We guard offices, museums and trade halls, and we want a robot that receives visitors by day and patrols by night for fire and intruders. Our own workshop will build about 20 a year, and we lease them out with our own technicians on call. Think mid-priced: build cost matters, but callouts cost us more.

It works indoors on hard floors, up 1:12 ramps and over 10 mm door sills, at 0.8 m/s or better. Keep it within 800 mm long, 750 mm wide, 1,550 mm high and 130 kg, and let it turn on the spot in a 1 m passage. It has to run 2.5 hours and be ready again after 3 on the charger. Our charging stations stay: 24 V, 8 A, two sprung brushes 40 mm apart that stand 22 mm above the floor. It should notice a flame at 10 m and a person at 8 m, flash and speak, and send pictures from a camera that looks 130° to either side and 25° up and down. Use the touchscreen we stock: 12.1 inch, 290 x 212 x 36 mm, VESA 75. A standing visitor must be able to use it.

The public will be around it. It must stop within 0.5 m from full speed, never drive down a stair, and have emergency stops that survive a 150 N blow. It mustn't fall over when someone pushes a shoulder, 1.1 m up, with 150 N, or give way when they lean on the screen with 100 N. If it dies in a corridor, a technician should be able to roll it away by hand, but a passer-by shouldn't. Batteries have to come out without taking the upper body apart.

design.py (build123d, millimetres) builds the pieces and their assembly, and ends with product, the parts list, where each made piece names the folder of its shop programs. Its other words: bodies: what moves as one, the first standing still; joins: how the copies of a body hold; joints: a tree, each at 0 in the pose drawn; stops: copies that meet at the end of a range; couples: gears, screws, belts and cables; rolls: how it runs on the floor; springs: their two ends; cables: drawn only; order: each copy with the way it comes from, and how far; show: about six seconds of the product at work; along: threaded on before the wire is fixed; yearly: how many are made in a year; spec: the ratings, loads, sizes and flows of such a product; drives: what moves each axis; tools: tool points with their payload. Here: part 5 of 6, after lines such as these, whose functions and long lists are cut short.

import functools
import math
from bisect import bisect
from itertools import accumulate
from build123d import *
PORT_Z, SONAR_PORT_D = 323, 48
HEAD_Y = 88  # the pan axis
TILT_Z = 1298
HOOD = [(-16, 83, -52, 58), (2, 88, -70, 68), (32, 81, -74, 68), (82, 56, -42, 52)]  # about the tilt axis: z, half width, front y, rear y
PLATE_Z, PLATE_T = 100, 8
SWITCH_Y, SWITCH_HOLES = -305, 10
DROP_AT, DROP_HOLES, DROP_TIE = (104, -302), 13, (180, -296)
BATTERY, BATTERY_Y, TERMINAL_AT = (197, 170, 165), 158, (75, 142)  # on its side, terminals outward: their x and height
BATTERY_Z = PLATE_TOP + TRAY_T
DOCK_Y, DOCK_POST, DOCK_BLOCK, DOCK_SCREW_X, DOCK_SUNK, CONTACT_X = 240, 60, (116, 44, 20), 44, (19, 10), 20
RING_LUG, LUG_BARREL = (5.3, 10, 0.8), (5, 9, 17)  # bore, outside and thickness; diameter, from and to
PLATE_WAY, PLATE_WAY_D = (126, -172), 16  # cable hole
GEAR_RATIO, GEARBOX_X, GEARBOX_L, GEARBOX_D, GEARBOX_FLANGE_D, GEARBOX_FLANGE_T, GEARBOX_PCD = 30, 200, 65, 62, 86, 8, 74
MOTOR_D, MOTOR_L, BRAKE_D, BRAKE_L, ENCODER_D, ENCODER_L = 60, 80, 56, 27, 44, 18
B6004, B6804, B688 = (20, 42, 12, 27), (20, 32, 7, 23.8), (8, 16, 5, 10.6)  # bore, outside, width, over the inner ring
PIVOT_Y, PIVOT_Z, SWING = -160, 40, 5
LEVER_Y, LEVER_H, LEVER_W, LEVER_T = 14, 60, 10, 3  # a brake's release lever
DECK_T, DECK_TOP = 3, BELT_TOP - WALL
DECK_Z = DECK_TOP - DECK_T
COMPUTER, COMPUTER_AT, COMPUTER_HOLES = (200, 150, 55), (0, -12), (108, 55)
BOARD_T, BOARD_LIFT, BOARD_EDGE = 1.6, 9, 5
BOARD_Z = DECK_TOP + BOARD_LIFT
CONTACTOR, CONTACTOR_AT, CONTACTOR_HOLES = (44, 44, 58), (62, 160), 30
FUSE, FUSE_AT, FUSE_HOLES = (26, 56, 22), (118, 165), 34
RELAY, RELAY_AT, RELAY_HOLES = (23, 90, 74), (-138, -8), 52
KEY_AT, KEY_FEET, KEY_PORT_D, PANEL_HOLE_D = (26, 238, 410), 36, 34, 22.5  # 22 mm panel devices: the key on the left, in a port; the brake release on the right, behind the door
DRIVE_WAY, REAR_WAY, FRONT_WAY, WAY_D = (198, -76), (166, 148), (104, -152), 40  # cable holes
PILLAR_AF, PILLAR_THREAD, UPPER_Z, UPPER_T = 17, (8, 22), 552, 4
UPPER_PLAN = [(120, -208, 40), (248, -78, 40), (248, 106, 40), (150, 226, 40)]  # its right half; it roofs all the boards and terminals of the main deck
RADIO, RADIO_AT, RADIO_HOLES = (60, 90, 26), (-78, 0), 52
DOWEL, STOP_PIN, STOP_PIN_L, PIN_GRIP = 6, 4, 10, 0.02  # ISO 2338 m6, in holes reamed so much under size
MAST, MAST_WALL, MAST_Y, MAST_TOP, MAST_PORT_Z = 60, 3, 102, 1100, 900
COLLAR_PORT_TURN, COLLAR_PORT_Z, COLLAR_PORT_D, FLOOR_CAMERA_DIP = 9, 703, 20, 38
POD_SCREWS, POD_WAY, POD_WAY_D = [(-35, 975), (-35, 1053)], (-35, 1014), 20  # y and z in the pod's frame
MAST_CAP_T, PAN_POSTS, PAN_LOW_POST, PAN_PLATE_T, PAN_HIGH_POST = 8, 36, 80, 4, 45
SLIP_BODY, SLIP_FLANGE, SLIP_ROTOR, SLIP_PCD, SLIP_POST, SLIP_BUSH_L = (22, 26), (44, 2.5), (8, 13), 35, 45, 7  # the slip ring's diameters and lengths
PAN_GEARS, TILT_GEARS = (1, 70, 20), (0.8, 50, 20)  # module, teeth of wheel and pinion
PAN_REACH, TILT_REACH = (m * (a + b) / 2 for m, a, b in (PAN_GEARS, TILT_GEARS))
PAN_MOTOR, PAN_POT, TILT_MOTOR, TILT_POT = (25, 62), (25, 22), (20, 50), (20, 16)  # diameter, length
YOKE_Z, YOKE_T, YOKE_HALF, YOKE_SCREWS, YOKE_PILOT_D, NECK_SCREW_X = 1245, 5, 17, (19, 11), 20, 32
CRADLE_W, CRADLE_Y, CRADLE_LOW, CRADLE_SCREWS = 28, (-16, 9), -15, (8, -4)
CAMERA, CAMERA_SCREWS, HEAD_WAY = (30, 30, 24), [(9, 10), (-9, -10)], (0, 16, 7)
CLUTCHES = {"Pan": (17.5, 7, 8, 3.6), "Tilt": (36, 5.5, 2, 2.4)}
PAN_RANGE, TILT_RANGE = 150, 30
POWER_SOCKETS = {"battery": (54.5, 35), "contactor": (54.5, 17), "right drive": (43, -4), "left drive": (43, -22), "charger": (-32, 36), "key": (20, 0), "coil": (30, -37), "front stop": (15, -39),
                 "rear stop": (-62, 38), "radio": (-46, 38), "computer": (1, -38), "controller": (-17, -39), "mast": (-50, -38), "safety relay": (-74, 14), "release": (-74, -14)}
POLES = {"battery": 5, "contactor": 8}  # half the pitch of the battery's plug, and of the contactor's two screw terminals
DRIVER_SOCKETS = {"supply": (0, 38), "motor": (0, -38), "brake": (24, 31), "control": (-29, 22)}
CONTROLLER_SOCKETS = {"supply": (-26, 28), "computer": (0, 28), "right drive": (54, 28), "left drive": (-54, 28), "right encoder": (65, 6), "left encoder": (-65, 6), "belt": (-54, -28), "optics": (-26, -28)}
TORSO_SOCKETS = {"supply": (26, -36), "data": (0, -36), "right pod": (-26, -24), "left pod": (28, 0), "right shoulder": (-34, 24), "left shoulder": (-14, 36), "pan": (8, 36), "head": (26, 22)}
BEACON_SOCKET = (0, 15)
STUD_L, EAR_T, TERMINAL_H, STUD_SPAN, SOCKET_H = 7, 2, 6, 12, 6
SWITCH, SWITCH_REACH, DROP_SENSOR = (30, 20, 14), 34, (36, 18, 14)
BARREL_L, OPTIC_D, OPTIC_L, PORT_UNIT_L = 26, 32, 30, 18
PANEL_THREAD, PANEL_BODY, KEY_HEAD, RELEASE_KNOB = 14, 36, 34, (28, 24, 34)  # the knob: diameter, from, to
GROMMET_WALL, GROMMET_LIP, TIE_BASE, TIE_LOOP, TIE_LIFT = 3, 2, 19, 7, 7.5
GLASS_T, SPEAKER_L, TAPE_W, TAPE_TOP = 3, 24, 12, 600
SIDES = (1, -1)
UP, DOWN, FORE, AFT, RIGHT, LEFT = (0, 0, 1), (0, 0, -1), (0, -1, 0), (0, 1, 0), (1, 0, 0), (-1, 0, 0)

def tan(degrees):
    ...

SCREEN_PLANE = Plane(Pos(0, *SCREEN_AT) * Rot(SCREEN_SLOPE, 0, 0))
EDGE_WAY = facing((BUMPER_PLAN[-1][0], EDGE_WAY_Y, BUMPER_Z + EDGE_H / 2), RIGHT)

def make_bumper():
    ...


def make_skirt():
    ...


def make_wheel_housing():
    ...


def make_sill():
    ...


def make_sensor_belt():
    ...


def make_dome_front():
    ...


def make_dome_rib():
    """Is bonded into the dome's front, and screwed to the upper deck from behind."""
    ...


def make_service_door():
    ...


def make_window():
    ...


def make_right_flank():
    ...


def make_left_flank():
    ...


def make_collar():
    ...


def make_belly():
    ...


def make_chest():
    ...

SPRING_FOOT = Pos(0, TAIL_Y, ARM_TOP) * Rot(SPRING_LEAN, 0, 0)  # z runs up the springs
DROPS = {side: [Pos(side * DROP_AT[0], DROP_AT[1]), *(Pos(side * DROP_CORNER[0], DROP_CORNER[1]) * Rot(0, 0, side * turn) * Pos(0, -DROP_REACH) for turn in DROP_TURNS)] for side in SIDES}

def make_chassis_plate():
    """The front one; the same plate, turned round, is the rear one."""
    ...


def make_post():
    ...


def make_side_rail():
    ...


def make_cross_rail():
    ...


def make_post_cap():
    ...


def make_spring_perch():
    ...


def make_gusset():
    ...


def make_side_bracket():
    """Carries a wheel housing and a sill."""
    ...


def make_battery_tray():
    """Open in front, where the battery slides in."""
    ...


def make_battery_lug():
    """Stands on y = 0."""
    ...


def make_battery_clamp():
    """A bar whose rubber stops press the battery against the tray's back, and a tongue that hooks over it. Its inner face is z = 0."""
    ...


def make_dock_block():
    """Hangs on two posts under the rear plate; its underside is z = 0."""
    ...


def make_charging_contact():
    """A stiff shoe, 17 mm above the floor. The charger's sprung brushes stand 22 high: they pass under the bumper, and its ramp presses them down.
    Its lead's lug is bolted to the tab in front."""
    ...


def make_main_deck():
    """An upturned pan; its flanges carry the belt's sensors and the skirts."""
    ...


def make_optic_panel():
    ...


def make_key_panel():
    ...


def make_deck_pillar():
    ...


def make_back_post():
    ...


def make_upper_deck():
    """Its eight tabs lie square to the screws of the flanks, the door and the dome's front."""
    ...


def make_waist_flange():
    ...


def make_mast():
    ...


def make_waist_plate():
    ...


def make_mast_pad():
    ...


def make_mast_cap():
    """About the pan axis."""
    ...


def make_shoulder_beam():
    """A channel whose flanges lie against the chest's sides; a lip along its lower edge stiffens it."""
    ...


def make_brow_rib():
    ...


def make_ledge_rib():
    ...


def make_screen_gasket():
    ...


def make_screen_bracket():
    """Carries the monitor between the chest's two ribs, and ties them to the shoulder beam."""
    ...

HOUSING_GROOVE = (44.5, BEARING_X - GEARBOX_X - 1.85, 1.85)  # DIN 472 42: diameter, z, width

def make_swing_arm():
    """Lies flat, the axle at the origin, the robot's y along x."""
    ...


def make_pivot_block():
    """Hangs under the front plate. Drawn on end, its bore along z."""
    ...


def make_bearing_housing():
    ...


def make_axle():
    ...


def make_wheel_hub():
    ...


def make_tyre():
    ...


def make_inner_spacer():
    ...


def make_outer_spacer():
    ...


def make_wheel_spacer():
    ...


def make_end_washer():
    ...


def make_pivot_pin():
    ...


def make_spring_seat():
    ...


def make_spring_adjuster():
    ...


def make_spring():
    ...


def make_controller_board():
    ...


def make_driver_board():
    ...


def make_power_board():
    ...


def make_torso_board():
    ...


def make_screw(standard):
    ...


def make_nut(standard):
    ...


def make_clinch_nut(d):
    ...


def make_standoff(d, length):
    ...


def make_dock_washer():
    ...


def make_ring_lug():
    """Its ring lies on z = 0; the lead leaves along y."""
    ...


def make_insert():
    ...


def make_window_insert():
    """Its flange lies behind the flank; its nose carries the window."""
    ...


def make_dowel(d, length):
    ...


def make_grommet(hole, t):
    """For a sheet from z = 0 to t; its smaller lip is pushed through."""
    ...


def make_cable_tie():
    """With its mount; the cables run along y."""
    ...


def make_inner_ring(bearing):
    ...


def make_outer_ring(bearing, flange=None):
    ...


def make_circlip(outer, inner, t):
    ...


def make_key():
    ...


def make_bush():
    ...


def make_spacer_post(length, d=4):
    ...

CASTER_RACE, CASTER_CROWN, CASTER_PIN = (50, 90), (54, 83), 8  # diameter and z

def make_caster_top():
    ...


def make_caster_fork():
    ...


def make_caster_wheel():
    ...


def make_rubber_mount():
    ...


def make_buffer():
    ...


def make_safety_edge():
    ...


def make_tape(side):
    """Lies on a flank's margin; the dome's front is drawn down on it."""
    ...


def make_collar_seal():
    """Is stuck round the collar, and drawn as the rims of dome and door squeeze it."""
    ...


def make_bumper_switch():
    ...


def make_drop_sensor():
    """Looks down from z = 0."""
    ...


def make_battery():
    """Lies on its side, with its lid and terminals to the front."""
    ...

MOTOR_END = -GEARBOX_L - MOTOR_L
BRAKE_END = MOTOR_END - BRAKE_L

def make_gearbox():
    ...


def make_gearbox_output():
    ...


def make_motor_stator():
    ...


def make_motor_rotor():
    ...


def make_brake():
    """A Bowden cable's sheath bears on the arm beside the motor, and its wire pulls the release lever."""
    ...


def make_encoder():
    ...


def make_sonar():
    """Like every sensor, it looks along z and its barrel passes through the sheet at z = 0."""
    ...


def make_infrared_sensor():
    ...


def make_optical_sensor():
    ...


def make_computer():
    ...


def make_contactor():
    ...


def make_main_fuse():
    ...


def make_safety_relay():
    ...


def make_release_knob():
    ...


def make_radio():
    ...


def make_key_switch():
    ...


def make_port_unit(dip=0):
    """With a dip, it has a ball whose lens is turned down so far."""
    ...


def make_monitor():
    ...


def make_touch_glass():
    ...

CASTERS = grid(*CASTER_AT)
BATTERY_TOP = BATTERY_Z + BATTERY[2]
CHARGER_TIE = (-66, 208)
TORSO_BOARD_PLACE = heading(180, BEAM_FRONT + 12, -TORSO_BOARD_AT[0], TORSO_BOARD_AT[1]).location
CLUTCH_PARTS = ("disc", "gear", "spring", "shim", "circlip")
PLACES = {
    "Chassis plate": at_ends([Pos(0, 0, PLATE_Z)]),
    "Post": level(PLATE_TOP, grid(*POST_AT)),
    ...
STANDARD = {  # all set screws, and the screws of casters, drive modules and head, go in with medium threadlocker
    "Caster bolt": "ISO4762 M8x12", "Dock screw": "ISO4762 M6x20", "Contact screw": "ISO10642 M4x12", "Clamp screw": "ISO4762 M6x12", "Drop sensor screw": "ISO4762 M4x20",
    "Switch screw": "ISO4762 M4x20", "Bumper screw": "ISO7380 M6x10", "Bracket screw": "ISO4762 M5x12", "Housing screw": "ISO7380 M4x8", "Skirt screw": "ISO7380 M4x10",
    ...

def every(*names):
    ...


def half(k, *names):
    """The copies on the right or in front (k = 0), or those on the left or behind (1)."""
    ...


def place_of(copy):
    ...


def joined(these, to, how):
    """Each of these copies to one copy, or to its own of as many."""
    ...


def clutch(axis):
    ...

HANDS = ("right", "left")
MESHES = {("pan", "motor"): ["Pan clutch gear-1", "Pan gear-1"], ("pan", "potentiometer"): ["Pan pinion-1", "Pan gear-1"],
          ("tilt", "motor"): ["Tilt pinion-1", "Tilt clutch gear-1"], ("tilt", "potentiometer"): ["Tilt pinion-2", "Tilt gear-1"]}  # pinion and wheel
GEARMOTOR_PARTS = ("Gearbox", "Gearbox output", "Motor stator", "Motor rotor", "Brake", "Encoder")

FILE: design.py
BODIES = {
    "base": [],  # the bumpers float 15 mm on their rubber mounts, but count as part of the base
    **{f"{hand} arm": half(k, "Swing arm", "Pivot pin", "Pivot washer", "Pivot screw", "Bearing housing", "Axle bearing outer ring", "Outer spacer", "Housing circlip",
                           "Gearbox", "Motor stator", "Brake", "Encoder", "Gearbox screw", "Spring seat") for k, hand in enumerate(HANDS)},
    **{f"{hand} wheel": half(k, "Axle", "Axle bearing inner ring", "Inner spacer", "Wheel spacer", "Wheel key", "Wheel hub", "Tyre", "End washer", "Wheel screw", "Gearbox output") for k, hand in enumerate(HANDS)},
    **{f"{hand} rotor": half(k, "Motor rotor") for k, hand in enumerate(HANDS)},
    **{f"caster {part} {k + 1}": [f"Caster {part}-{k + 1}"] for part in ("fork", "wheel") for k in range(len(CASTERS))},
    "yoke": every("Pan spindle", "Pan bearing inner ring", "Spindle circlip", "Pan gear", "Pan gear set screw", "Gear stop pin", "Yoke base", "Yoke screw", "Neck", "Neck screw", "Yoke upright", "Upright screw",
                  "Tilt bearing outer ring", "Tilt motor", "Tilt potentiometer", "Tilt unit screw", "Slip ring rotor", "Slip ring sleeve"),
    "head": every("Tilt shaft", "Tilt bearing inner ring", "Tilt gear", "Tilt gear set screw", "Cradle", "Cradle set screw", "Camera", "Camera screw", "Camera housing", "Lens glass", "Hood", "Hood screw", "Antenna") + clutch("Tilt"),
    "pan motor pinion": every("Pan motor shaft") + clutch("Pan"),
    "pan potentiometer pinion": every("Pan potentiometer shaft", "Pan pinion", "Pan pinion set screw"),
    **{f"tilt {unit} pinion": every(f"Tilt {unit} shaft") + half(k, "Tilt pinion", "Tilt pinion set screw") for k, unit in enumerate(("motor", "potentiometer"))},
}
POSTS = every("Post")  # rear right, rear left, front right, front left
DECK_GROMMETS, MAST_GROMMETS, BEAM_GROMMETS = every("Grommet")[:-3], every("Grommet")[-3:-1], every("Grommet")[-1:]
JOINS = [
    *joined(POSTS, every("Chassis plate")[::-1], "weld"), *joined(every("Post cap"), POSTS, "weld"),
    *joined(every("Side rail"), POSTS[:2] * 2, "weld"), *joined(every("Side rail"), POSTS[2:] * 2, "weld"),
    *joined(POSTS, every("Cross rail")[::-1], "weld"), *joined(every("Spring perch"), POSTS[:2], "weld"),
    *joined(every("Battery tray"), every("Chassis plate"), "weld"), *joined(every("Battery lug"), every("Chassis plate"), "weld"),
    *joined(every("Gusset"), POSTS[:2], "weld"), *joined(every("Gusset"), every("Spring perch"), "weld"),
    *joined(every("Waist flange", "Waist plate", "Mast pad", "Mast cap"), every("Mast"), "weld"),
    *joined(every("Pivot pin"), every("Swing arm"), "press"), *joined(every("Spring seat"), every("Swing arm"), "press"),
    # Bushes, clinch nuts, standoffs and inserts come with their oversize or knurl, but are drawn at their holes' size
    *joined(every("Inner bush"), every("Pivot block"), "press"), *joined(every("Outer bush"), every("Pivot block"), "press"),
    *joined(every("Axle bearing inner ring"), every("Axle"), "press"), *joined(every("Housing circlip"), every("Bearing housing"), "snap"),
    *joined(every("Tyre"), every("Wheel hub"), "overmould"), *joined(every("Safety edge"), every("Bumper"), "glue"),
    *joined(every("Deck nut", "Board standoff"), every("Main deck"), "press"), *joined(every("Tab standoff", "Dowel"), every("Upper deck"), "press"),
    *joined(every("Beam nut", "Beam standoff"), every("Shoulder beam"), "press"), *joined(every("Carrier insert"), every("Right pod carrier", "Left pod carrier"), "press"),
    *joined(every("Right tape", "Left tape"), every("Right flank", "Left flank"), "glue"), *joined(every("Window insert"), every("Right flank", "Left flank"), "press"),
    ["Dome rib-1", "Dome front-1", "glue"], *joined(every("Dome insert"), every("Dome rib"), "press"),  # epoxy
    *joined(every("Brow rib", "Ledge rib"), every("Chest"), "glue"), *joined(every("Rib insert"), ["Brow rib-1", "Ledge rib-1", "Ledge rib-1"], "press"),  # epoxy
    ["Screen gasket-1", "Touch glass-1", "glue"], ["Collar seal-1", "Collar-1", "glue"],  # both are self-adhesive
    ["Slip ring sleeve-1", "Slip ring rotor-1", "press"], ["Slip ring sleeve-1", "Pan spindle-1", "press"],
    # Grommets are held by their lips, which are pressed through the hole; camera and microphone are drawn in one with theirs
    *joined(every("Floor camera", "Microphone"), every("Collar"), "press"), *joined(every("Plate grommet"), every("Chassis plate"), "press"), ["Mast grommet-1", "Upper deck-1", "press"],
    *joined(DECK_GROMMETS, every("Main deck"), "press"), *joined(MAST_GROMMETS, every("Mast"), "press"), *joined(BEAM_GROMMETS, every("Shoulder beam"), "press"),
    *joined(every("Cable tie"), 2 * ["Chassis plate-1"] + 3 * ["Chassis plate-2"], "glue"),
    ["Gear stop pin-1", "Pan gear-1", "press"], *joined(every("Housing stop pin"), every("Pan housing"), "press"),
    ["Pan bearing outer ring-1", "Pan housing-1", "press"], *joined(every("Pan bearing inner ring"), every("Pan spindle"), "press"), ["Spindle circlip-1", "Pan spindle-1", "snap"],
    *joined(every("Tilt bearing outer ring"), every("Yoke upright"), "press"), *joined(every("Tilt bearing inner ring"), every("Tilt shaft"), "glue"),  # retaining compound
    *([f"{axis} clutch disc-1", f"{axis} clutch gear-1", "glue"] for axis in CLUTCHES),  # the lining is bonded to the gear, and slips on the hub's collar
    *([f"{axis} clutch circlip-1", f"{axis} clutch hub-1", "snap"] for axis in CLUTCHES), ["Lens glass-1", "Camera housing-1", "glue"],
    ["Antenna-1", "Hood-1", "glue"],  # its adhesive pad is renewed when the hood has been off
]


def hinge(name, on, moves, copy, axis, **more):
    """A hinge through the origin of that copy."""
    return {"name": name, "type": "hinge", "on": on, "moves": moves, "at": [round(c, 3) for c in place_of(copy).origin], "axis": list(axis), **more}


JOINTS = [  # on a level floor the suspension stands at 0; it droops only into a dip
    *(joint for k, hand in enumerate(HANDS) for joint in (
        hinge(f"{hand} suspension", "base", f"{hand} arm", f"Pivot pin-{k + 1}", RIGHT, range=[-SWING, SWING]),
        hinge(f"{hand} wheel", f"{hand} arm", f"{hand} wheel", f"Wheel hub-{k + 1}", RIGHT),
        hinge(f"{hand} rotor", f"{hand} arm", f"{hand} rotor", f"Motor rotor-{k + 1}", RIGHT))),
    *(joint for k in range(1, len(CASTERS) + 1) for joint in (
        {**hinge(f"caster swivel {k}", "base", f"caster fork {k}", f"Caster fork-{k}", UP), "at": [*CASTERS[k - 1], CASTER_RACE[1]]},
        hinge(f"caster wheel {k}", f"caster fork {k}", f"caster wheel {k}", f"Caster wheel-{k}", RIGHT))),
    # The ranges of pan and tilt are the controller's; about 3 degrees farther, the stop pins meet and the camera housing lands on the neck.
    hinge("pan", "base", "yoke", "Pan gear-1", UP, range=[-PAN_RANGE, PAN_RANGE]),
    hinge("tilt", "yoke", "head", "Tilt shaft-1", RIGHT, range=[-TILT_RANGE, TILT_RANGE]),
    *(hinge(f"{axis} {unit}", on, f"{axis} {unit} pinion", MESHES[axis, unit][0], way) for axis, on, way in (("pan", "base", UP), ("tilt", "yoke", RIGHT)) for unit in ("motor", "potentiometer")),
]
COUPLES = [
    *({"follows": f"{hand} rotor", "drive": f"{hand} wheel", "ratio": GEAR_RATIO, "between": half(k, "Motor rotor", "Gearbox output"), "unit": True} for k, hand in enumerate(HANDS)),
    *({"follows": f"{axis} {unit}", "drive": axis, "ratio": -gears[1] / gears[2], "between": MESHES[axis, unit]} for axis, gears in (("pan", PAN_GEARS), ("tilt", TILT_GEARS)) for unit in ("motor", "potentiometer")),
]


# ---------------------------------------------------------------- order of assembly
def put(copies, way=None, travel=100, **more):
    return [{"put": every(copies) if isinstance(copies, str) else list(copies), **({"from": [round(c, 4) for c in way], "travel": travel} if way else {}), **more}]


def fit(copies, travel=40, sense=1):
    """Each copy comes along its own z, or against it; those that come the same way go in together."""
    ways = {}
    for copy in every(copies) if isinstance(copies, str) else copies:
        ways.setdefault(tuple(round(sense * c, 4) + 0.0 for c in place_of(copy).z_dir), []).append(copy)
    return [step for way, same in ways.items() for step in put(same, way, travel)]


def aside(name, way, travel, *steps):
    """Built on the bench, then put in as one."""
    return [{"group": name, "steps": sum(steps, [])}, *put([f"@{name}"], way, travel)]


def drive_module(k, hand, out, inward):
    own = functools.partial(half, k)
    inner, outer = zip(own("Axle bearing outer ring"), own("Axle bearing inner ring"))
    return aside(f"{hand} drive module", out, 400,
                 put(own("Swing arm")), put(own("Pivot pin"), out), fit(own("Spring seat")),
                 aside(f"{hand} axle unit", inward, 120, put(own("Bearing housing")), put(outer, inward), put(own("Outer spacer", "Inner spacer"), inward), put(inner, inward),
                       put(own("Housing circlip"), inward), put(own("Axle"), inward, 120)),
                 put(own(*GEARMOTOR_PARTS), inward), put(own("Gearbox screw"), inward, 200), put(own("Wheel spacer"), out), put(own("Wheel key"), DOWN, 20),
                 aside(f"{hand} wheel and tyre", out, 100, put(own("Wheel hub")), put(own("Tyre"), out)), put(own("End washer"), out), put(own("Wheel screw"), out),
                 aside(f"{hand} pivot bearing", inward, 70, put(own("Pivot block")), put(own("Inner bush"), inward), put(own("Outer bush"), out)),
                 put(own("Pivot washer"), inward, 20), put(own("Pivot screw"), inward, 20))


def pod(k, hand):
    own, out = functools.partial(half, k), tuple(place_of(f"Speaker grille-{k + 1}").z_dir)
    return [*aside(f"{hand} carrier", out, 120, put(f"{hand.title()} pod carrier"), fit(own("Carrier insert"))), *fit(own("Carrier screw"), 20),
            *fit(own("Detector")), *fit(own("Detector screw")), *fit(own("Lamp")), *fit(own("Lamp screw")), *put(f"{hand.title()} pod", out, 120),
            *aside(f"{hand} loudspeaker", out, 60, put(own("Speaker grille")), fit(own("Speaker"), sense=-1), fit(own("Speaker screw"))), *fit(own("Grille screw"))]


def tilt_side(k, hand, unit, out, inward):
    own = functools.partial(half, k)
    return aside(f"{hand} upright", out, 60, put(own("Yoke upright")), put(own("Tilt bearing outer ring", "Tilt bearing inner ring"), inward, 20), put(every(unit, f"{unit} shaft"), inward, 40),
                 put(own("Tilt unit screw"), out, 20), put(own("Tilt pinion"), out, 20), fit(own("Tilt pinion set screw"), 10))


def slip_clutch(axis, way):
    return [*aside(f"{axis.lower()} clutch", way, 30, put(f"{axis} clutch hub"), *(fit(f"{axis} clutch {part}", 20) for part in CLUTCH_PARTS)), *fit(f"{axis} clutch set screw", 16)]


UNDER_SCREEN = tuple(-SCREEN_PLANE.z_dir)
ORDER = sum([
    # chassis
    put(["Chassis plate-1"]), put(POSTS[2:], UP), put(["Cross rail-1"], UP), put("Side rail", AFT), put(POSTS[:2], AFT), put(["Chassis plate-2"], DOWN), put(["Cross rail-2"], UP),
    put("Spring perch", AFT), put("Gusset", AFT), put("Post cap", UP), put("Battery lug", UP), put("Battery tray", UP),
    fit("Plate grommet"), fit("Cable tie"), *(put([f"Caster {part}-{k + 1}" for part in ("top", "fork", "wheel")], DOWN) for k in range(len(CASTERS))), fit("Caster bolt"),
    fit("Dock post"), put("Dock block", DOWN), fit("Dock washer"), fit("Dock screw"), put("Charging contact", DOWN), fit("Contact screw"),
    fit("Ring lug", 20), fit("Terminal screw", 20), fit("Terminal nut", 20), fit("Buffer"),
    # drives
    drive_module(0, "right", RIGHT, LEFT), drive_module(1, "left", LEFT, RIGHT), fit("Block screw", 60),
    put(every("Bumper switch", "Drop sensor"), DOWN), fit(every("Switch screw", "Drop sensor screw")),
    *(aside(f"{hand} adjuster", tuple(-Plane(SPRING_FOOT).z_dir), 30, put(half(k, "Spring adjuster")), fit(half(k, "Adjuster nut"), sense=-1)) for k, hand in enumerate(HANDS)),
    fit("Adjuster lock nut"), put(["Spring-1"], RIGHT, 30), put(["Spring-2"], LEFT, 30),  # each is squeezed over its spigots, with the arm hanging and the adjuster backed off
    # main deck and lower covers
    fit("Rubber mount"), put("Side bracket", UP), fit("Bracket screw"), fit("Pillar stud"),
    aside("sensor deck", UP, 150, put("Main deck"), fit("Deck nut", 20), fit("Board standoff", 20, -1), fit(DECK_GROMMETS), fit("Sonar"), fit("Sonar nut"), fit("Infrared sensor"), fit("Infrared sensor nut")),
    fit("Deck pillar"), *(put(half(k, "Sill", "Wheel housing"), way) for k, way in enumerate((RIGHT, LEFT))), fit("Housing screw"), put("Sensor belt", UP, 300), fit("Belt screw"),
    # electrics
    put(every("Optic panel", "Key panel", "Computer", "Contactor", "Main fuse", "Safety relay"), UP), fit("Deck screw"), put(every("Controller board", "Driver board", "Power board"), UP), fit("Board screw"),
    fit("Optical sensor"), fit("Optical sensor nut", 30), fit(every("Key switch", "Release knob")), fit(every("Key switch nut", "Release knob nut")),
    aside("tabbed deck", UP, 100, put("Upper deck"), fit("Tab standoff", 15, -1), fit("Dowel"), fit("Mast grommet")), fit("Pillar screw"),
    # mast and dome
    aside("mast weldment", UP, 50, put("Mast"), put("Waist plate", DOWN, 200), put("Waist flange", DOWN), put("Mast pad", FORE), put("Mast cap", UP)),
    fit("Flange bolt"), *(put(half(k, "Flange nut"), path=[[0, 0, -60], [0, end * 300, 0]]) for k, end in enumerate(SIDES)), put("Radio", UP, 30), fit("Radio screw", 20),
    *(aside(f"{hand} flank with inserts", way, 250, put(f"{hand.title()} flank"), fit(half(k, "Window insert"), 15, -1), put(f"{hand.title()} tape", FORE)) for k, (hand, way) in enumerate(zip(HANDS, (RIGHT, LEFT)))),
    fit("Flank screw"), put("Window", FORE), fit("Window screw"),
    aside("ribbed dome front", FORE, 350, put("Dome rib"), fit("Dome insert"), put("Dome front", FORE, 300)), fit("Dome screw", 20),  # reached through the service door
    # torso
    aside("waist collar", UP, 500, put("Collar"), put("Collar seal", in_place="wound"), fit(every("Floor camera", "Microphone"))), put("Belly", UP, 400), fit("Waist screw"), fit(MAST_GROMMETS),
    put("Chest stay", path=[[0, 0, 20], [0, -40, 0], [0, 0, 420]]), fit("Stay foot screw"),
    aside("shoulder frame", FORE, 150, put("Shoulder beam"), fit("Beam nut", 15), fit("Beam standoff", 20, -1), fit(BEAM_GROMMETS), put("Back post", AFT), fit("Back post screw"), fit("Torso board"), fit("Torso board screw")),
    fit("Beam screw"),
    aside("chest with screen", FORE, 400, put("Chest"),
          *(aside(f"{name.lower()} with inserts", UNDER_SCREEN, 120, put(name), fit(inserts, 20)) for name, inserts in (("Brow rib", every("Rib insert")[:2]), ("Ledge rib", every("Rib insert")[2:]))),
          aside("screen", UNDER_SCREEN, 120, put("Screen bracket"), fit(every("Monitor", "Touch glass")), fit("Monitor screw", 15), fit("Screen gasket")), fit("Rib screw", 20)),
    fit("Screen bracket screw", 20), fit("Stay screw", 20), pod(0, "right"), pod(1, "left"),
    # pan unit, cap and head
    put("Stop bracket", UP), fit("Stop bracket screw"), fit(every("Long post", "Slip ring post")), put(every("Slip ring", "Slip ring rotor"), UP), fit("Slip ring screw"), fit("Slip ring sleeve"),
    aside("pan unit", UP, 60, put("Pan plate"), put("Pan housing", UP), fit("Pan housing screw"), fit("Housing stop pin"),
          put(half(0, "Pan bearing outer ring", "Pan bearing inner ring"), DOWN),
          put(every("Pan motor", "Pan motor shaft"), DOWN), put(every("Pan potentiometer", "Pan potentiometer shaft"), DOWN), fit("Pan unit screw"), put("Pan pinion", UP), fit("Pan pinion set screw", 6),
          aside("geared spindle", UP, 100, put("Pan spindle"), put("Pan gear", DOWN), fit("Pan gear set screw", 10), fit("Gear stop pin", 20, -1),
                put(half(1, "Pan bearing outer ring", "Pan bearing inner ring"), DOWN)),
          put("Spindle circlip", DOWN, 10), slip_clutch("Pan", UP)),
    fit("Short post"),
    aside("cap with beacons", UP, 150, put("Top cap"), put("Beacon board", UP), put("Beacon lens", UP), fit("Beacon screw")), fit("Cap screw"), fit("Stop button"), fit("Stop button nut", 35),
    aside("tilt unit", UP, 50, put("Tilt shaft"), put("Cradle", RIGHT), fit("Cradle set screw"), put("Camera", FORE), fit("Camera screw"),
          tilt_side(0, "right", "Tilt motor", RIGHT, LEFT), slip_clutch("Tilt", RIGHT), tilt_side(1, "left", "Tilt potentiometer", LEFT, RIGHT), put("Tilt gear", LEFT, 20), fit("Tilt gear set screw", 10),
          put("Yoke base", DOWN), fit("Upright screw"), put("Neck", DOWN), fit("Neck screw")),
    fit("Yoke screw", 15), aside("glazed camera housing", UP, 100, put("Camera housing"), put("Lens glass", FORE)), put("Hood", UP), fit("Hood screw", 60), put("Antenna", UP),
    put("Back shell", AFT, 250), fit("Back screw"), put("Service door", AFT, 350), fit("Door screw"),
    # the batteries go in last, and come out again by taking off a skirt, a bumper and a clamp
    *(step for k, (end, way) in enumerate((("front", FORE), ("rear", AFT))) for step in (
        put(half(k, "Battery"), way, 300), aside(f"{end} clamp", way, 120, put(half(k, "Battery clamp")), fit(half(k, "Battery stop"), 15)), fit(half(k, "Clamp screw")),
        aside(f"{end} bumper", way, 250, put(half(k, "Bumper")), put(half(k, "Safety edge"), way)), fit(half(k, "Bumper screw"), 15),
        put(half(k, "Skirt"), way, 250), fit(half(k, "Skirt screw")))),
], [])


# ---------------------------------------------------------------- cables
# A cable of several cores is drawn as one, without its plugs and lugs
def cable(d, colour, *corners):
    """A cable along straight runs with round bends. A corner is a point of the base, or (body, point)."""
    bodies = [c[0] if isinstance(c, tuple) and len(c) == 2 else "base" for c in corners]
    spots = [Vector(c[1] if isinstance(c, tuple) and len(c) == 2 else c) for c in corners]
    legs = [b - a for a, b in zip(spots, spots[1:])]
    halves = [0, *(tan(a.get_angle(b) / 2) for a, b in zip(legs, legs[1:])), 0]
    room = [0.98 * leg.length / (a + b or 1) for leg, a, b in zip(legs, halves, halves[1:])]
    through = [(bodies[0], spots[0], legs[0])]
    for k in range(1, len(legs)):
        reach = min(6 * d, *room[k - 1:k + 1]) * halves[k]
        through += [(bodies[k], spots[k] - legs[k - 1].normalized() * reach, legs[k - 1]), (bodies[k], spots[k] + legs[k].normalized() * reach, legs[k])]
    through.append((bodies[-1], spots[-1], legs[-1]))
    return {"d": d, "finish": f"{colour} rubber", "through": [[body, [round(c, 2) for c in at], [round(c, 3) for c in way.normalized()]] for body, at, way in through]}


def spot(copy, x=0, y=0, z=0):
    """A point in that copy's own coordinates."""
    return place_of(copy).from_local_coords((x, y, z))


def plug(board, socket, clear, pole=0):
    """From a board's socket straight out, clear of it."""
    sockets = {"Power": POWER_SOCKETS, "Driver": DRIVER_SOCKETS, "Controller": CONTROLLER_SOCKETS, "Torso": TORSO_SOCKETS}[board.split()[0]]
    return [spot(board, sockets[socket][0] + pole, sockets[socket][1], BOARD_T + z) for z in (0, clear)]


def hop(a, b, *between):
    """From one end over to the other, at the first one's height."""
    return [*a, *((x, y, a[-1].Z) for x, y in between), (b[-1].X, b[-1].Y, a[-1].Z), b[0]]


def stud(copy, y, z):
    return [spot(copy, 0, y, z + TERMINAL_H)]


def rise(way, side, low, high, by=(0, 0)):
    """Up through one of the deck's holes."""
    return [Vector(side * (way[0] + by[0]), way[1] + by[1], z) for z in (low, high)]


def port(x, end, reach):
    """From a socket in the computer's front (end = -1) or rear."""
    return [spot("Computer-1", x, end * (COMPUTER[1] / 2 + out), COMPUTER[2] / 2) for out in (0, reach)]


def raised(point, z):
    return Vector(point.X, point.Y, z)


def link(name, a, b):
    """The bus from one sensor's tail to the next one's."""
    (near, near_out), (far, far_out) = ([spot(copy, x, 0, -BARREL_L - out) for out in (0, 12)] for copy, x in ((a, 3), (b, -3)))
    return cable(2.5, name, near, near_out, far_out, far)


POWER_PLUG, CONTROL_PLUG, TORSO_PLUG = (functools.partial(plug, f"{board} board-1") for board in ("Power", "Controller", "Torso"))
LUG_Z, BAY_Z, UNDER_Z = BATTERY_TOP + 30, BOARD_Z + BOARD_T, DECK_Z - 45
CORES = ((-1, "red"), (1, "black"))
BELT_SENSORS = sorted(every("Sonar", "Infrared sensor"), key=lambda copy: (math.degrees(math.atan2(spot(copy).X, -spot(copy).Y)) + 30) % 360)


def pole(side, end):
    """From a terminal of the front (end = -1) or rear battery up over its lid."""
    return [(side * TERMINAL_AT[0], end * (BATTERY_Y + BATTERY[1] / 2 + 4), z) for z in (BATTERY_Z + TERMINAL_AT[1] + 8, LUG_Z)]


def charger_lead(k, side, colour):
    start, lane, z = spot(f"Ring lug-{k + 1}", 0, LUG_BARREL[2], LUG_BARREL[0] / 2), CHARGER_TIE[1] - 1.6 * side, PLATE_Z - TIE_LIFT
    up = [(-PLATE_WAY[0] + 1.7 * side, -PLATE_WAY[1] + 1.4, h) for h in (z - 16, UNDER_Z - 6 * k)]
    return cable(3, colour, start, raised(start, z), (start.X - 24, lane, z), (CHARGER_TIE[0] - 30 + 2 * side, lane, z), *up,
                 *hop(rise(REAR_WAY, -1, UNDER_Z - 6 * k, 400 + 10 * k, (0, 4 * side - 2)), POWER_PLUG("charger", 0, 2.5 * side), (-110 - 30 * k, 160 + 25 * k)))


def supply_cables():
    fuse, contactor = ([stud(copy, end * y, z) for end in (-1, 1)] for copy, y, z in (("Main fuse-1", STUD_SPAN + 6, FUSE[2]), ("Contactor-1", STUD_SPAN, CONTACTOR[2])))
    return [
        cable(6, "black", *pole(-1, -1), *pole(-1, 1)[::-1]),
        cable(6, "red", *pole(1, 1), *hop(rise(REAR_WAY, 1, LUG_Z, 420, (2, -8)), fuse[0])),
        cable(6, "black", *pole(1, -1), (TERMINAL_AT[0], -30, LUG_Z - 10), (174, 50, LUG_Z + 4), *hop(rise(REAR_WAY, 1, LUG_Z + 4, 476, (8, 4)), POWER_PLUG("battery", 0, POLES["battery"]), (100, 204))),
        cable(6, "red", *hop(POWER_PLUG("battery", 128, -POLES["battery"]), fuse[1])),
        cable(5, "red", *hop(POWER_PLUG("contactor", 78, POLES["contactor"]), contactor[1])),
        cable(5, "red", *hop(POWER_PLUG("contactor", 92, -POLES["contactor"]), contactor[0])),
        cable(4, "grey", *POWER_PLUG("coil", 28), spot("Contactor-1", -CONTACTOR[0] / 2 - 20, -18, 38.6), spot("Contactor-1", -CONTACTOR[0] / 2, -18, 38.6)),
        cable(4, "grey", *POWER_PLUG("key", KEY_AT[2] - BAY_Z), *(spot("Key switch-1", z=-PANEL_BODY - out) for out in (16, 0))),
        cable(3, "yellow", *POWER_PLUG("release", 96), *(spot("Release knob-1", x, y, z - PANEL_BODY) for x, y, z in ((60, 56, 8), (0, 56, 8), (0, 10, 8)))),
        cable(6, "yellow", *hop(POWER_PLUG("safety relay", 104), [spot("Safety relay-1", 0, RELAY[1] / 2 - 12, RELAY[2] + z) for z in (0, 30)], (-120, 100))),
        *(charger_lead(k, side, colour) for k, (side, colour) in enumerate(zip(SIDES, ("red", "black")))),
        cable(4, "grey", *POWER_PLUG("computer", 30), raised(port(-70, 1, 30)[1], BAY_Z + 17), port(-70, 1, 0)[0]),
        cable(3, "grey", *POWER_PLUG("radio", 140), (RADIO_AT[0] - 18, UPPER_PLAN[-1][1] + 6, 530), *(spot("Radio-1", -18, y, 13) for y in (UPPER_PLAN[-1][1] + 6, RADIO[1] / 2))),
        cable(4, "grey", *hop(POWER_PLUG("controller", 62), CONTROL_PLUG("supply", 0))),
        cable(4, "grey", *CONTROL_PLUG("computer", 17), port(0, -1, 0)[0]),
    ]


def drive_cables(k, side, hand):
    arm, driver = f"{hand} arm", functools.partial(plug, f"Driver board-{k + 1}")

    def from_unit(name, d, z, high, by, top):
        start = spot(f"{name}-{k + 1}", -d / 2 - SOCKET_H, 0, z)
        return [(arm, start), (arm, raised(start, high)), *rise(DRIVE_WAY, side, high, top, by)]

    motor = from_unit("Motor stator", MOTOR_D, MOTOR_END + 14, 222, (0, -9), 410)
    brake = from_unit("Brake", BRAKE_D, MOTOR_END - BRAKE_L / 2, 240, (0, 6), 396)
    encoder = from_unit("Encoder", ENCODER_D, BRAKE_END - ENCODER_L / 2, 256, (-10, 0), 440)
    lever = [spot(f"Brake-{k + 1}", -high, LEVER_Y, MOTOR_END + out) for high, out in ((LEVER_H, -1), (LEVER_H, 26), (LEVER_H + 50, 52))]
    knob = [spot("Release knob-1", -4 * side, y, -PANEL_BODY - out) for y, out in ((112, 20), (0, 20), (0, 0))]
    bowden = [*rise(DRIVE_WAY, side, lever[-1].Z, knob[0].Z, (10, 2)), (side * 165, 150, knob[0].Z)]
    return [
        cable(6, "white", *hop(motor, driver("motor", 0))),
        cable(3, "grey", *hop(brake, driver("brake", 0))),
        cable(4, "black", *((arm, at) for at in lever), *bowden, *knob),
        cable(4, "green", *hop(encoder, CONTROL_PLUG(f"{hand} encoder", 0), (side * 150, -140))),
        cable(6, "orange", *hop(POWER_PLUG(f"{hand} drive", 64 + 12 * k), driver("supply", 0), ((40, -25)[k], 112))),
        cable(4, "grey", *hop(CONTROL_PLUG(f"{hand} drive", 84), driver("control", 0), (side * 100, -70))),
    ]


def bumper_cables(k, end):
    turned_to = lambda *corners: [Vector(c).rotate(Axis.Z, 180 * k) for c in corners]
    edge, (x, y), z = EDGE_WAY.position, DROP_TIE, PLATE_Z - TIE_LIFT
    lead = lambda side, n, way: [(DROPS[side][n] * Pos(side * way * (DROP_SENSOR[0] / 2 + out), 0, z)).position for out in (0, 12)]  # from a drop sensor's inner (way = -1) or outer end
    way = rise(REAR_WAY, -1, UNDER_Z + 8, 424, (-11, -6)) if k else rise(FRONT_WAY, 1, UNDER_Z + 8, 470, (-6, 0))
    return [
        cable(2, "yellow", *turned_to(edge, edge - (22, 0, 0), (276, -146, z - 36), *lead(1, 2, 1)[::-1])),
        *(cable(3, "yellow", *turned_to(*lead(side, 2, -1), *lead(side, 1, 1)[::-1])) for side in SIDES),
        *(cable(3, "yellow", *turned_to(*lead(side, 1, -1), (side * (x + 36), y, z), (side * (x - 24), y, z), *lead(side, 0, 1)[::-1])) for side in SIDES),
        *(cable(3, "yellow", *turned_to((side * (DROP_AT[0] - DROP_SENSOR[0] / 2), SWITCH_Y, z), (side * SWITCH[0] / 2, SWITCH_Y, z))) for side in SIDES),
        cable(4, "yellow", *turned_to((0, SWITCH_Y + SWITCH[1] / 2, z), (0, -276, z), (76, -272, z - 30), *(Vector(*PLATE_WAY, h) + (0, 2.4, 0) for h in (z - 30, UNDER_Z + 8))), *hop(way, POWER_PLUG(f"{end} stop", 0), ((-62, 60), (-145, 185))[k])),
    ]

def sensor_cables():
    first, optic = BELT_SENSORS[0], "Optical sensor-1"
    return [
        cable(2.5, "blue", spot(first, -3, 0, -BARREL_L), spot(first, -3, 0, -BARREL_L - 40), *hop(rise(FRONT_WAY, -1, PORT_Z, 396), CONTROL_PLUG("belt", 0))),
        *(link("blue", a, b) for a, b in zip(BELT_SENSORS, BELT_SENSORS[1:])),
        cable(2.5, "blue", *CONTROL_PLUG("optics", 78), spot(optic, -3, 0, -BARREL_L - 30), spot(optic, -3, 0, -BARREL_L)),
        *(link("blue", a, b) for a, b in zip(every("Optical sensor"), every("Optical sensor")[1:])),
        *(cable(3, "black", *port(side * 36, -1, 16), raised(port(side * 36, -1, 16)[1], 490), (side * 24, UPPER_PLAN[0][1] - 6, 520), (side * 24, UPPER_PLAN[0][1] - 6, 580),
                raised(spot(unit, z=-PORT_UNIT_L - 24), 630), spot(unit, z=-PORT_UNIT_L - 24), spot(unit, z=-PORT_UNIT_L)) for side, unit in zip(SIDES, every("Floor camera", "Microphone"))),
        cable(4, "grey", *port(RADIO_AT[0], -1, 20), raised(port(RADIO_AT[0], -1, 20)[1], 490), (RADIO_AT[0] + 18, UPPER_PLAN[0][1] - 7, 520), spot("Radio-1", 18, UPPER_PLAN[0][1] - 7, 13), spot("Radio-1", 18, -RADIO[1] / 2, 13)),
    ]


def mast_cables():
    def up_the_mast(start, x, y):
        return [*start, Vector(x, MAST_Y + y, 520), Vector(x, MAST_Y + y, MAST_PORT_Z)]

    def out_to_board(socket, y):
        board = TORSO_PLUG(socket, MAST_Y + y - TORSO_BOARD_PLACE.position.Y - BOARD_T)
        return [raised(board[1], MAST_PORT_Z), *board[::-1]]

    screen = [spot("Monitor-1", -90, -20, z) for z in (-50, 0)]
    return [
        cable(6, "grey", *up_the_mast(POWER_PLUG("mast", 120), -2, 8), *out_to_board("supply", 8)),
        cable(6, "black", *up_the_mast([*port(20, 1, 30), raised(port(20, 1, 30)[1], 470)], 2, -4), *out_to_board("data", -4)),
        cable(6, "black", *up_the_mast([*port(-40, 1, 30), raised(port(-40, 1, 30)[1], 470)], -10, -6), (screen[0].X, MAST_Y - 6, MAST_PORT_Z), *screen),
    ]


def pod_cables(k, side, hand):
    def lead(lane, d, colour, *ending):
        board = TORSO_PLUG(f"{hand} pod", 76 + 4 * lane if k else 30, 3 * lane * side)
        inside, outside = (spot(f"{hand.title()} pod-1", side * x, POD_WAY[0] + 4 * lane * k, POD_WAY[1] + 4 * lane * (1 - k)) for x in (-70 + 4 * lane if k else -36 - 4 * lane, 22))
        round_the_beam = [(inside.X, board[1].Y, inside.Z)] if k else [raised(board[1], 936), raised(inside, 936)]
        return cable(d, colour, *board, *round_the_beam, inside, outside, *ending)

    return [
        lead(-1.2, 2.5, "grey", *(spot(f"Detector-{k + 1}", -side * 4 + side * 24, 16, z) for z in (-24, 0))),
        lead(-0.2, 2.5, "grey", *(spot(f"Speaker-{k + 1}", z=-SPEAKER_L - out) for out in (14, 0))),
        *(lead(1 + pole / 3, 1.5, colour, spot(f"{hand.title()} pod-1", side * (40 - 2 * pole), -28, 1060), *(spot(f"Lamp-{k + 1}", side * 20, 2 * pole, z) for z in (-24, 0))) for pole, colour in CORES),
    ]


def shoulder_cables(k, side, hand):
    def to_beacon(pole, colour):
        board = TORSO_PLUG(f"{hand} shoulder", (78 if k else 60) + pole, 1.25 * pole - 2.5)
        beacon = [spot(f"Beacon board-{k + 1}", 1.25 * pole * side, y, z) for y, z in ((0, -70), (0, 18), (BEACON_SOCKET[1], 18), (BEACON_SOCKET[1], BOARD_T))]
        return cable(1.5, colour, *board, *[raised(board[1], 1085), (-120, board[1].Y, 1085)][:2 * k], *beacon)

    to_button, button = TORSO_PLUG(f"{hand} shoulder", 110, 2.5), [spot(f"Stop button-{k + 1}", z=-PANEL_BODY - out) for out in (30, 0)]
    return [*(to_beacon(*core) for core in CORES), cable(3, "yellow", *to_button, *[raised(to_button[1], 1090)][:k], *button)]


def head_cables():
    def on(body, x, y, z):
        return body, Vector(x, HEAD_Y + y, TILT_Z + z)

    def to_slip_ring(start, x):
        under = MAST_TOP + MAST_CAP_T + 6
        return [*start, raised(start[-1], under), (x, HEAD_Y + 4, under), spot("Slip ring-1", x, 4, -SLIP_BODY[1])]

    def up_the_spindle(x, y):
        """These leads turn with the yoke. Each ends in a plug of its own, 8 mm wide at most (the antenna's is 4), which passes the spindle's bore."""
        return [("yoke", spot("Slip ring-1", x, y, SLIP_ROTOR[1])), on("yoke", x, y, YOKE_Z - TILT_Z - 2)]

    motor, sensor = spot("Pan motor-1", PAN_MOTOR[0] / 2, 0, 10 - PAN_MOTOR[1]), spot("Pan potentiometer-1", 0, PAN_POT[0] / 2, 8 - PAN_POT[1])
    to_motor, to_sensor = TORSO_PLUG("pan", 18, -4), TORSO_PLUG("pan", 86, 4)
    return [
        cable(2.5, "grey", *to_motor, raised(to_motor[1], motor.Z), motor),
        cable(2.5, "grey", *to_sensor, raised(to_sensor[1], 1090), (-70, to_sensor[1].Y, 1090), (-70, to_sensor[1].Y, sensor.Z), (sensor.X, sensor.Y + 16, sensor.Z), sensor),
        cable(4, "grey", *to_slip_ring(TORSO_PLUG("head", HEAD_Y + 4 - TORSO_BOARD_PLACE.position.Y - BOARD_T), 3)),
        cable(2, "black", *(spot("Radio-1", 18, 0, RADIO[2] + up) for up in (0, 40)), (-40, -10, 700), (-40, -10, 830), *to_slip_ring([Vector(-90, HEAD_Y + 4, 940)], -4)),
        cable(2, "grey", *up_the_spindle(2, 2), on("yoke", 2, 2, -26), on("yoke", 2, TILT_REACH, -24), on("yoke", 2, TILT_REACH, -TILT_MOTOR[0] / 2)),
        cable(2, "grey", *up_the_spindle(-2, 2), on("yoke", -2, 2, -28), on("yoke", -30, TILT_REACH, -24), on("yoke", -30, TILT_REACH, -TILT_POT[0] / 2)),
        cable(2, "black", *up_the_spindle(2, -2), on("yoke", 2, -2, -36), on("yoke", 28, -8, -28), on("head", 28, CRADLE_Y[0] - 6, 0), on("head", CAMERA[0] / 2, CRADLE_Y[0] - 6, 0)),
        cable(2, "black", *up_the_spindle(-2, -2), on("yoke", -2, -2, -38), on("yoke", -24, 11, -30),
              on("yoke", -24, 11, 4), on("head", *HEAD_WAY[:2], 22), on("head", *HEAD_WAY[:2], HOOD[-1][0])),
    ]


CABLES = [
    *supply_cables(), *sensor_cables(), *mast_cables(), *head_cables(), *bumper_cables(0, "front"), *bumper_cables(1, "rear"),
    *(lead for k, side in enumerate(SIDES) for group in (drive_cables, pod_cables, shoulder_cables) for lead in group(k, side, HANDS[k])),
]


if __name__ == "__main__":
    assembly = Compound(children=[
        *[at * make_chassis_plate() for at in PLACES["Chassis plate"]],  # Chassis plate
        *[at * make_post() for at in PLACES["Post"]],  # Post
        *[at * make_side_rail() for at in PLACES["Side rail"]],  # Side rail
        *[at * make_cross_rail() for at in PLACES["Cross rail"]],  # Cross rail
        *[at * make_post_cap() for at in PLACES["Post cap"]],  # Post cap
        *[at * make_spring_perch() for at in PLACES["Spring perch"]],  # Spring perch
        *[at * make_gusset() for at in PLACES["Gusset"]],  # Gusset
        *[at * make_caster_top() for at in PLACES["Caster top"]],  # Caster top
        *[at * make_caster_fork() for at in PLACES["Caster fork"]],  # Caster fork
        *[at * make_caster_wheel() for at in PLACES["Caster wheel"]],  # Caster wheel
        *[at * make_screw(STANDARD["Caster bolt"]) for at in PLACES["Caster bolt"]],  # Caster bolt
        *[at * make_spacer_post(DOCK_POST, 6) for at in PLACES["Dock post"]],  # Dock post
        *[at * make_dock_block() for at in PLACES["Dock block"]],  # Dock block
        *[at * make_dock_washer() for at in PLACES["Dock washer"]],  # Dock washer
        *[at * make_screw(STANDARD["Dock screw"]) for at in PLACES["Dock screw"]],  # Dock screw
        *[at * make_charging_contact() for at in PLACES["Charging contact"]],  # Charging contact
        *[at * make_screw(STANDARD["Contact screw"]) for at in PLACES["Contact screw"]],  # Contact screw
        *[at * make_ring_lug() for at in PLACES["Ring lug"]],  # Ring lug
        *[at * make_screw(STANDARD["Terminal screw"]) for at in PLACES["Terminal screw"]],  # Terminal screw
        *[at * make_nut(STANDARD["Terminal nut"]) for at in PLACES["Terminal nut"]],  # Terminal nut
        *[at * make_buffer() for at in PLACES["Buffer"]],  # Buffer
        *[at * make_battery_tray() for at in PLACES["Battery tray"]],  # Battery tray
        *[at * make_battery() for at in PLACES["Battery"]],  # Battery
        *[at * make_battery_lug() for at in PLACES["Battery lug"]],  # Battery lug
        *[at * make_battery_clamp() for at in PLACES["Battery clamp"]],  # Battery clamp
        *[at * make_screw(STANDARD["Clamp screw"]) for at in PLACES["Clamp screw"]],  # Clamp screw
        *[at * make_buffer() for at in PLACES["Battery stop"]],  # Battery stop
        *[at * make_grommet(PLATE_WAY_D, PLATE_T) for at in PLACES["Plate grommet"]],  # Plate grommet
        *[at * make_cable_tie() for at in PLACES["Cable tie"]],  # Cable tie
        *[at * make_bumper_switch() for at in PLACES["Bumper switch"]],  # Bumper switch
        *[at * make_screw(STANDARD["Switch screw"]) for at in PLACES["Switch screw"]],  # Switch screw
        *[at * make_drop_sensor() for at in PLACES["Drop sensor"]],  # Drop sensor
        *[at * make_screw(STANDARD["Drop sensor screw"]) for at in PLACES["Drop sensor screw"]],  # Drop sensor screw
        *[at * make_rubber_mount() for at in PLACES["Rubber mount"]],  # Rubber mount
        *[at * make_bumper() for at in PLACES["Bumper"]],  # Bumper
        *[at * make_safety_edge() for at in PLACES["Safety edge"]],  # Safety edge
        *[at * make_screw(STANDARD["Bumper screw"]) for at in PLACES["Bumper screw"]],  # Bumper screw
        *[at * make_side_bracket() for at in PLACES["Side bracket"]],  # Side bracket
        *[at * make_screw(STANDARD["Bracket screw"]) for at in PLACES["Bracket screw"]],  # Bracket screw
        *[at * make_sill() for at in PLACES["Sill"]],  # Sill
        *[at * make_wheel_housing() for at in PLACES["Wheel housing"]],  # Wheel housing
        *[at * make_screw(STANDARD["Housing screw"]) for at in PLACES["Housing screw"]],  # Housing screw
        *[at * make_skirt() for at in PLACES["Skirt"]],  # Skirt
        *[at * make_screw(STANDARD["Skirt screw"]) for at in PLACES["Skirt screw"]],  # Skirt screw
        *[at * make_swing_arm() for at in PLACES["Swing arm"]],  # Swing arm
        *[at * make_pivot_pin() for at in PLACES["Pivot pin"]],  # Pivot pin
        *[at * make_pivot_block() for at in PLACES["Pivot block"]],  # Pivot block
        *[at * make_bush() for at in PLACES["Inner bush"]],  # Inner bush
        *[at * make_bush() for at in PLACES["Outer bush"]],  # Outer bush
        *[at * make_screw(STANDARD["Block screw"]) for at in PLACES["Block screw"]],  # Block screw
        *[at * make_end_washer() for at in PLACES["Pivot washer"]],  # Pivot washer
        *[at * make_screw(STANDARD["Pivot screw"]) for at in PLACES["Pivot screw"]],  # Pivot screw
        *[at * make_bearing_housing() for at in PLACES["Bearing housing"]],  # Bearing housing
        *[at * make_outer_ring(B6004) for at in PLACES["Axle bearing outer ring"]],  # Axle bearing outer ring
        *[at * make_inner_ring(B6004) for at in PLACES["Axle bearing inner ring"]],  # Axle bearing inner ring
        *[at * make_inner_spacer() for at in PLACES["Inner spacer"]],  # Inner spacer
        *[at * make_outer_spacer() for at in PLACES["Outer spacer"]],  # Outer spacer
        *[at * make_circlip(HOUSING_GROOVE[0], 37, 1.75) for at in PLACES["Housing circlip"]],  # Housing circlip
        *[at * make_axle() for at in PLACES["Axle"]],  # Axle
        *[at * make_wheel_spacer() for at in PLACES["Wheel spacer"]],  # Wheel spacer
        *[at * make_key() for at in PLACES["Wheel key"]],  # Wheel key
        *[at * make_wheel_hub() for at in PLACES["Wheel hub"]],  # Wheel hub
        *[at * make_tyre() for at in PLACES["Tyre"]],  # Tyre
        *[at * make_end_washer() for at in PLACES["End washer"]],  # End washer
        *[at * make_screw(STANDARD["Wheel screw"]) for at in PLACES["Wheel screw"]],  # Wheel screw
        *[at * make_gearbox() for at in PLACES["Gearbox"]],  # Gearbox
        *[at * make_gearbox_output() for at in PLACES["Gearbox output"]],  # Gearbox output
        *[at * make_motor_stator() for at in PLACES["Motor stator"]],  # Motor stator
        *[at * make_motor_rotor() for at in PLACES["Motor rotor"]],  # Motor rotor
        *[at * make_brake() for at in PLACES["Brake"]],  # Brake
        *[at * make_encoder() for at in PLACES["Encoder"]],  # Encoder
        *[at * make_screw(STANDARD["Gearbox screw"]) for at in PLACES["Gearbox screw"]],  # Gearbox screw
        *[at * make_spring_seat() for at in PLACES["Spring seat"]],  # Spring seat
        *[at * make_spring() for at in PLACES["Spring"]],  # Spring
        *[at * make_spring_adjuster() for at in PLACES["Spring adjuster"]],  # Spring adjuster
        *[at * make_nut(STANDARD["Adjuster nut"]) for at in PLACES["Adjuster nut"]],  # Adjuster nut
        *[at * make_nut(STANDARD["Adjuster lock nut"]) for at in PLACES["Adjuster lock nut"]],  # Adjuster lock nut
        *[at * make_main_deck() for at in PLACES["Main deck"]],  # Main deck
        *[at * make_clinch_nut(4) for at in PLACES["Deck nut"]],  # Deck nut
        *[at * make_standoff(3, 12) for at in PLACES["Board standoff"]],  # Board standoff
        *[at * make_grommet(WAY_D, DECK_T) for at in PLACES["Grommet"]],  # Grommet
        *[at * make_sonar() for at in PLACES["Sonar"]],  # Sonar
        *[at * make_nut(STANDARD["Sonar nut"]) for at in PLACES["Sonar nut"]],  # Sonar nut
        *[at * make_infrared_sensor() for at in PLACES["Infrared sensor"]],  # Infrared sensor
        *[at * make_nut(STANDARD["Infrared sensor nut"]) for at in PLACES["Infrared sensor nut"]],  # Infrared sensor nut
        *[at * make_screw(STANDARD["Pillar stud"]) for at in PLACES["Pillar stud"]],  # Pillar stud
        *[at * make_deck_pillar() for at in PLACES["Deck pillar"]],  # Deck pillar
        *[at * make_sensor_belt() for at in PLACES["Sensor belt"]],  # Sensor belt
        *[at * make_screw(STANDARD["Belt screw"]) for at in PLACES["Belt screw"]],  # Belt screw
        *[at * make_controller_board() for at in PLACES["Controller board"]],  # Controller board
        *[at * make_driver_board() for at in PLACES["Driver board"]],  # Driver board
        *[at * make_power_board() for at in PLACES["Power board"]],  # Power board
        *[at * make_screw(STANDARD["Board screw"]) for at in PLACES["Board screw"]],  # Board screw
        *[at * make_computer() for at in PLACES["Computer"]],  # Computer
        *[at * make_contactor() for at in PLACES["Contactor"]],  # Contactor
        *[at * make_main_fuse() for at in PLACES["Main fuse"]],  # Main fuse
        *[at * make_safety_relay() for at in PLACES["Safety relay"]],  # Safety relay
        *[at * make_optic_panel() for at in PLACES["Optic panel"]],  # Optic panel
        *[at * make_optical_sensor() for at in PLACES["Optical sensor"]],  # Optical sensor
        *[at * make_nut(STANDARD["Optical sensor nut"]) for at in PLACES["Optical sensor nut"]],  # Optical sensor nut
        *[at * make_key_panel() for at in PLACES["Key panel"]],  # Key panel
        *[at * make_key_switch() for at in PLACES["Key switch"]],  # Key switch
        *[at * make_nut("panel nut") for at in PLACES["Key switch nut"]],  # Key switch nut
        *[at * make_release_knob() for at in PLACES["Release knob"]],  # Release knob
        *[at * make_nut("panel nut") for at in PLACES["Release knob nut"]],  # Release knob nut
        *[at * make_screw(STANDARD["Deck screw"]) for at in PLACES["Deck screw"]],  # Deck screw
        *[at * make_upper_deck() for at in PLACES["Upper deck"]],  # Upper deck
        *[at * make_standoff(5, 8) for at in PLACES["Tab standoff"]],  # Tab standoff
        *[at * make_dowel(DOWEL, 12) for at in PLACES["Dowel"]],  # Dowel
        *[at * make_grommet(WAY_D, UPPER_T) for at in PLACES["Mast grommet"]],  # Mast grommet
        *[at * make_screw(STANDARD["Pillar screw"]) for at in PLACES["Pillar screw"]],  # Pillar screw
        *[at * make_right_flank() for at in PLACES["Right flank"]],  # Right flank
        *[at * make_left_flank() for at in PLACES["Left flank"]],  # Left flank
        *[at * make_screw(STANDARD["Flank screw"]) for at in PLACES["Flank screw"]],  # Flank screw
        *[at * make_tape(1) for at in PLACES["Right tape"]],  # Right tape
        *[at * make_tape(-1) for at in PLACES["Left tape"]],  # Left tape
        *[at * make_dome_front() for at in PLACES["Dome front"]],  # Dome front
        *[at * make_dome_rib() for at in PLACES["Dome rib"]],  # Dome rib
        *[at * make_insert() for at in PLACES["Dome insert"]],  # Dome insert
        *[at * make_screw(STANDARD["Dome screw"]) for at in PLACES["Dome screw"]],  # Dome screw
        *[at * make_window() for at in PLACES["Window"]],  # Window
        *[at * make_window_insert() for at in PLACES["Window insert"]],  # Window insert
        *[at * make_screw(STANDARD["Window screw"]) for at in PLACES["Window screw"]],  # Window screw
        *[at * make_service_door() for at in PLACES["Service door"]],  # Service door
        *[at * make_screw(STANDARD["Door screw"]) for at in PLACES["Door screw"]],  # Door screw
        *[at * make_waist_flange() for at in PLACES["Waist flange"]],  # Waist flange
        *[at * make_screw(STANDARD["Flange bolt"]) for at in PLACES["Flange bolt"]],  # Flange bolt
        *[at * make_nut(STANDARD["Flange nut"]) for at in PLACES["Flange nut"]],  # Flange nut
        *[at * make_radio() for at in PLACES["Radio"]],  # Radio
        *[at * make_screw(STANDARD["Radio screw"]) for at in PLACES["Radio screw"]],  # Radio screw
        *[at * make_mast() for at in PLACES["Mast"]],  # Mast
        *[at * make_waist_plate() for at in PLACES["Waist plate"]],  # Waist plate
        *[at * make_mast_pad() for at in PLACES["Mast pad"]],  # Mast pad
        *[at * make_mast_cap() for at in PLACES["Mast cap"]],  # Mast cap
        *[at * make_collar() for at in PLACES["Collar"]],  # Collar
        *[at * make_collar_seal() for at in PLACES["Collar seal"]],  # Collar seal
        *[at * make_port_unit(FLOOR_CAMERA_DIP) for at in PLACES["Floor camera"]],  # Floor camera
        *[at * make_port_unit() for at in PLACES["Microphone"]],  # Microphone
        *[at * make_belly() for at in PLACES["Belly"]],  # Belly
        *[at * make_screw(STANDARD["Waist screw"]) for at in PLACES["Waist screw"]],  # Waist screw
        *[at * make_shoulder_beam() for at in PLACES["Shoulder beam"]],  # Shoulder beam
        *[at * make_clinch_nut(5) for at in PLACES["Beam nut"]],  # Beam nut
        *[at * make_standoff(3, 12) for at in PLACES["Beam standoff"]],  # Beam standoff
        *[at * make_screw(STANDARD["Beam screw"]) for at in PLACES["Beam screw"]],  # Beam screw
        *[at * make_torso_board() for at in PLACES["Torso board"]],  # Torso board
        *[at * make_screw(STANDARD["Torso board screw"]) for at in PLACES["Torso board screw"]],  # Torso board screw
        *[at * make_back_post() for at in PLACES["Back post"]],  # Back post
        *[at * make_screw(STANDARD["Back post screw"]) for at in PLACES["Back post screw"]],  # Back post screw
        *[at * make_screen_bracket() for at in PLACES["Screen bracket"]],  # Screen bracket
        *[at * make_screw(STANDARD["Screen bracket screw"]) for at in PLACES["Screen bracket screw"]],  # Screen bracket screw
        *[at * make_monitor() for at in PLACES["Monitor"]],  # Monitor
        *[at * make_touch_glass() for at in PLACES["Touch glass"]],  # Touch glass
        *[at * make_screw(STANDARD["Monitor screw"]) for at in PLACES["Monitor screw"]],  # Monitor screw
        *[at * make_screen_gasket() for at in PLACES["Screen gasket"]],  # Screen gasket
        *[at * make_chest() for at in PLACES["Chest"]],  # Chest
        *[at * make_brow_rib() for at in PLACES["Brow rib"]],  # Brow rib
        *[at * make_ledge_rib() for at in PLACES["Ledge rib"]],  # Ledge rib
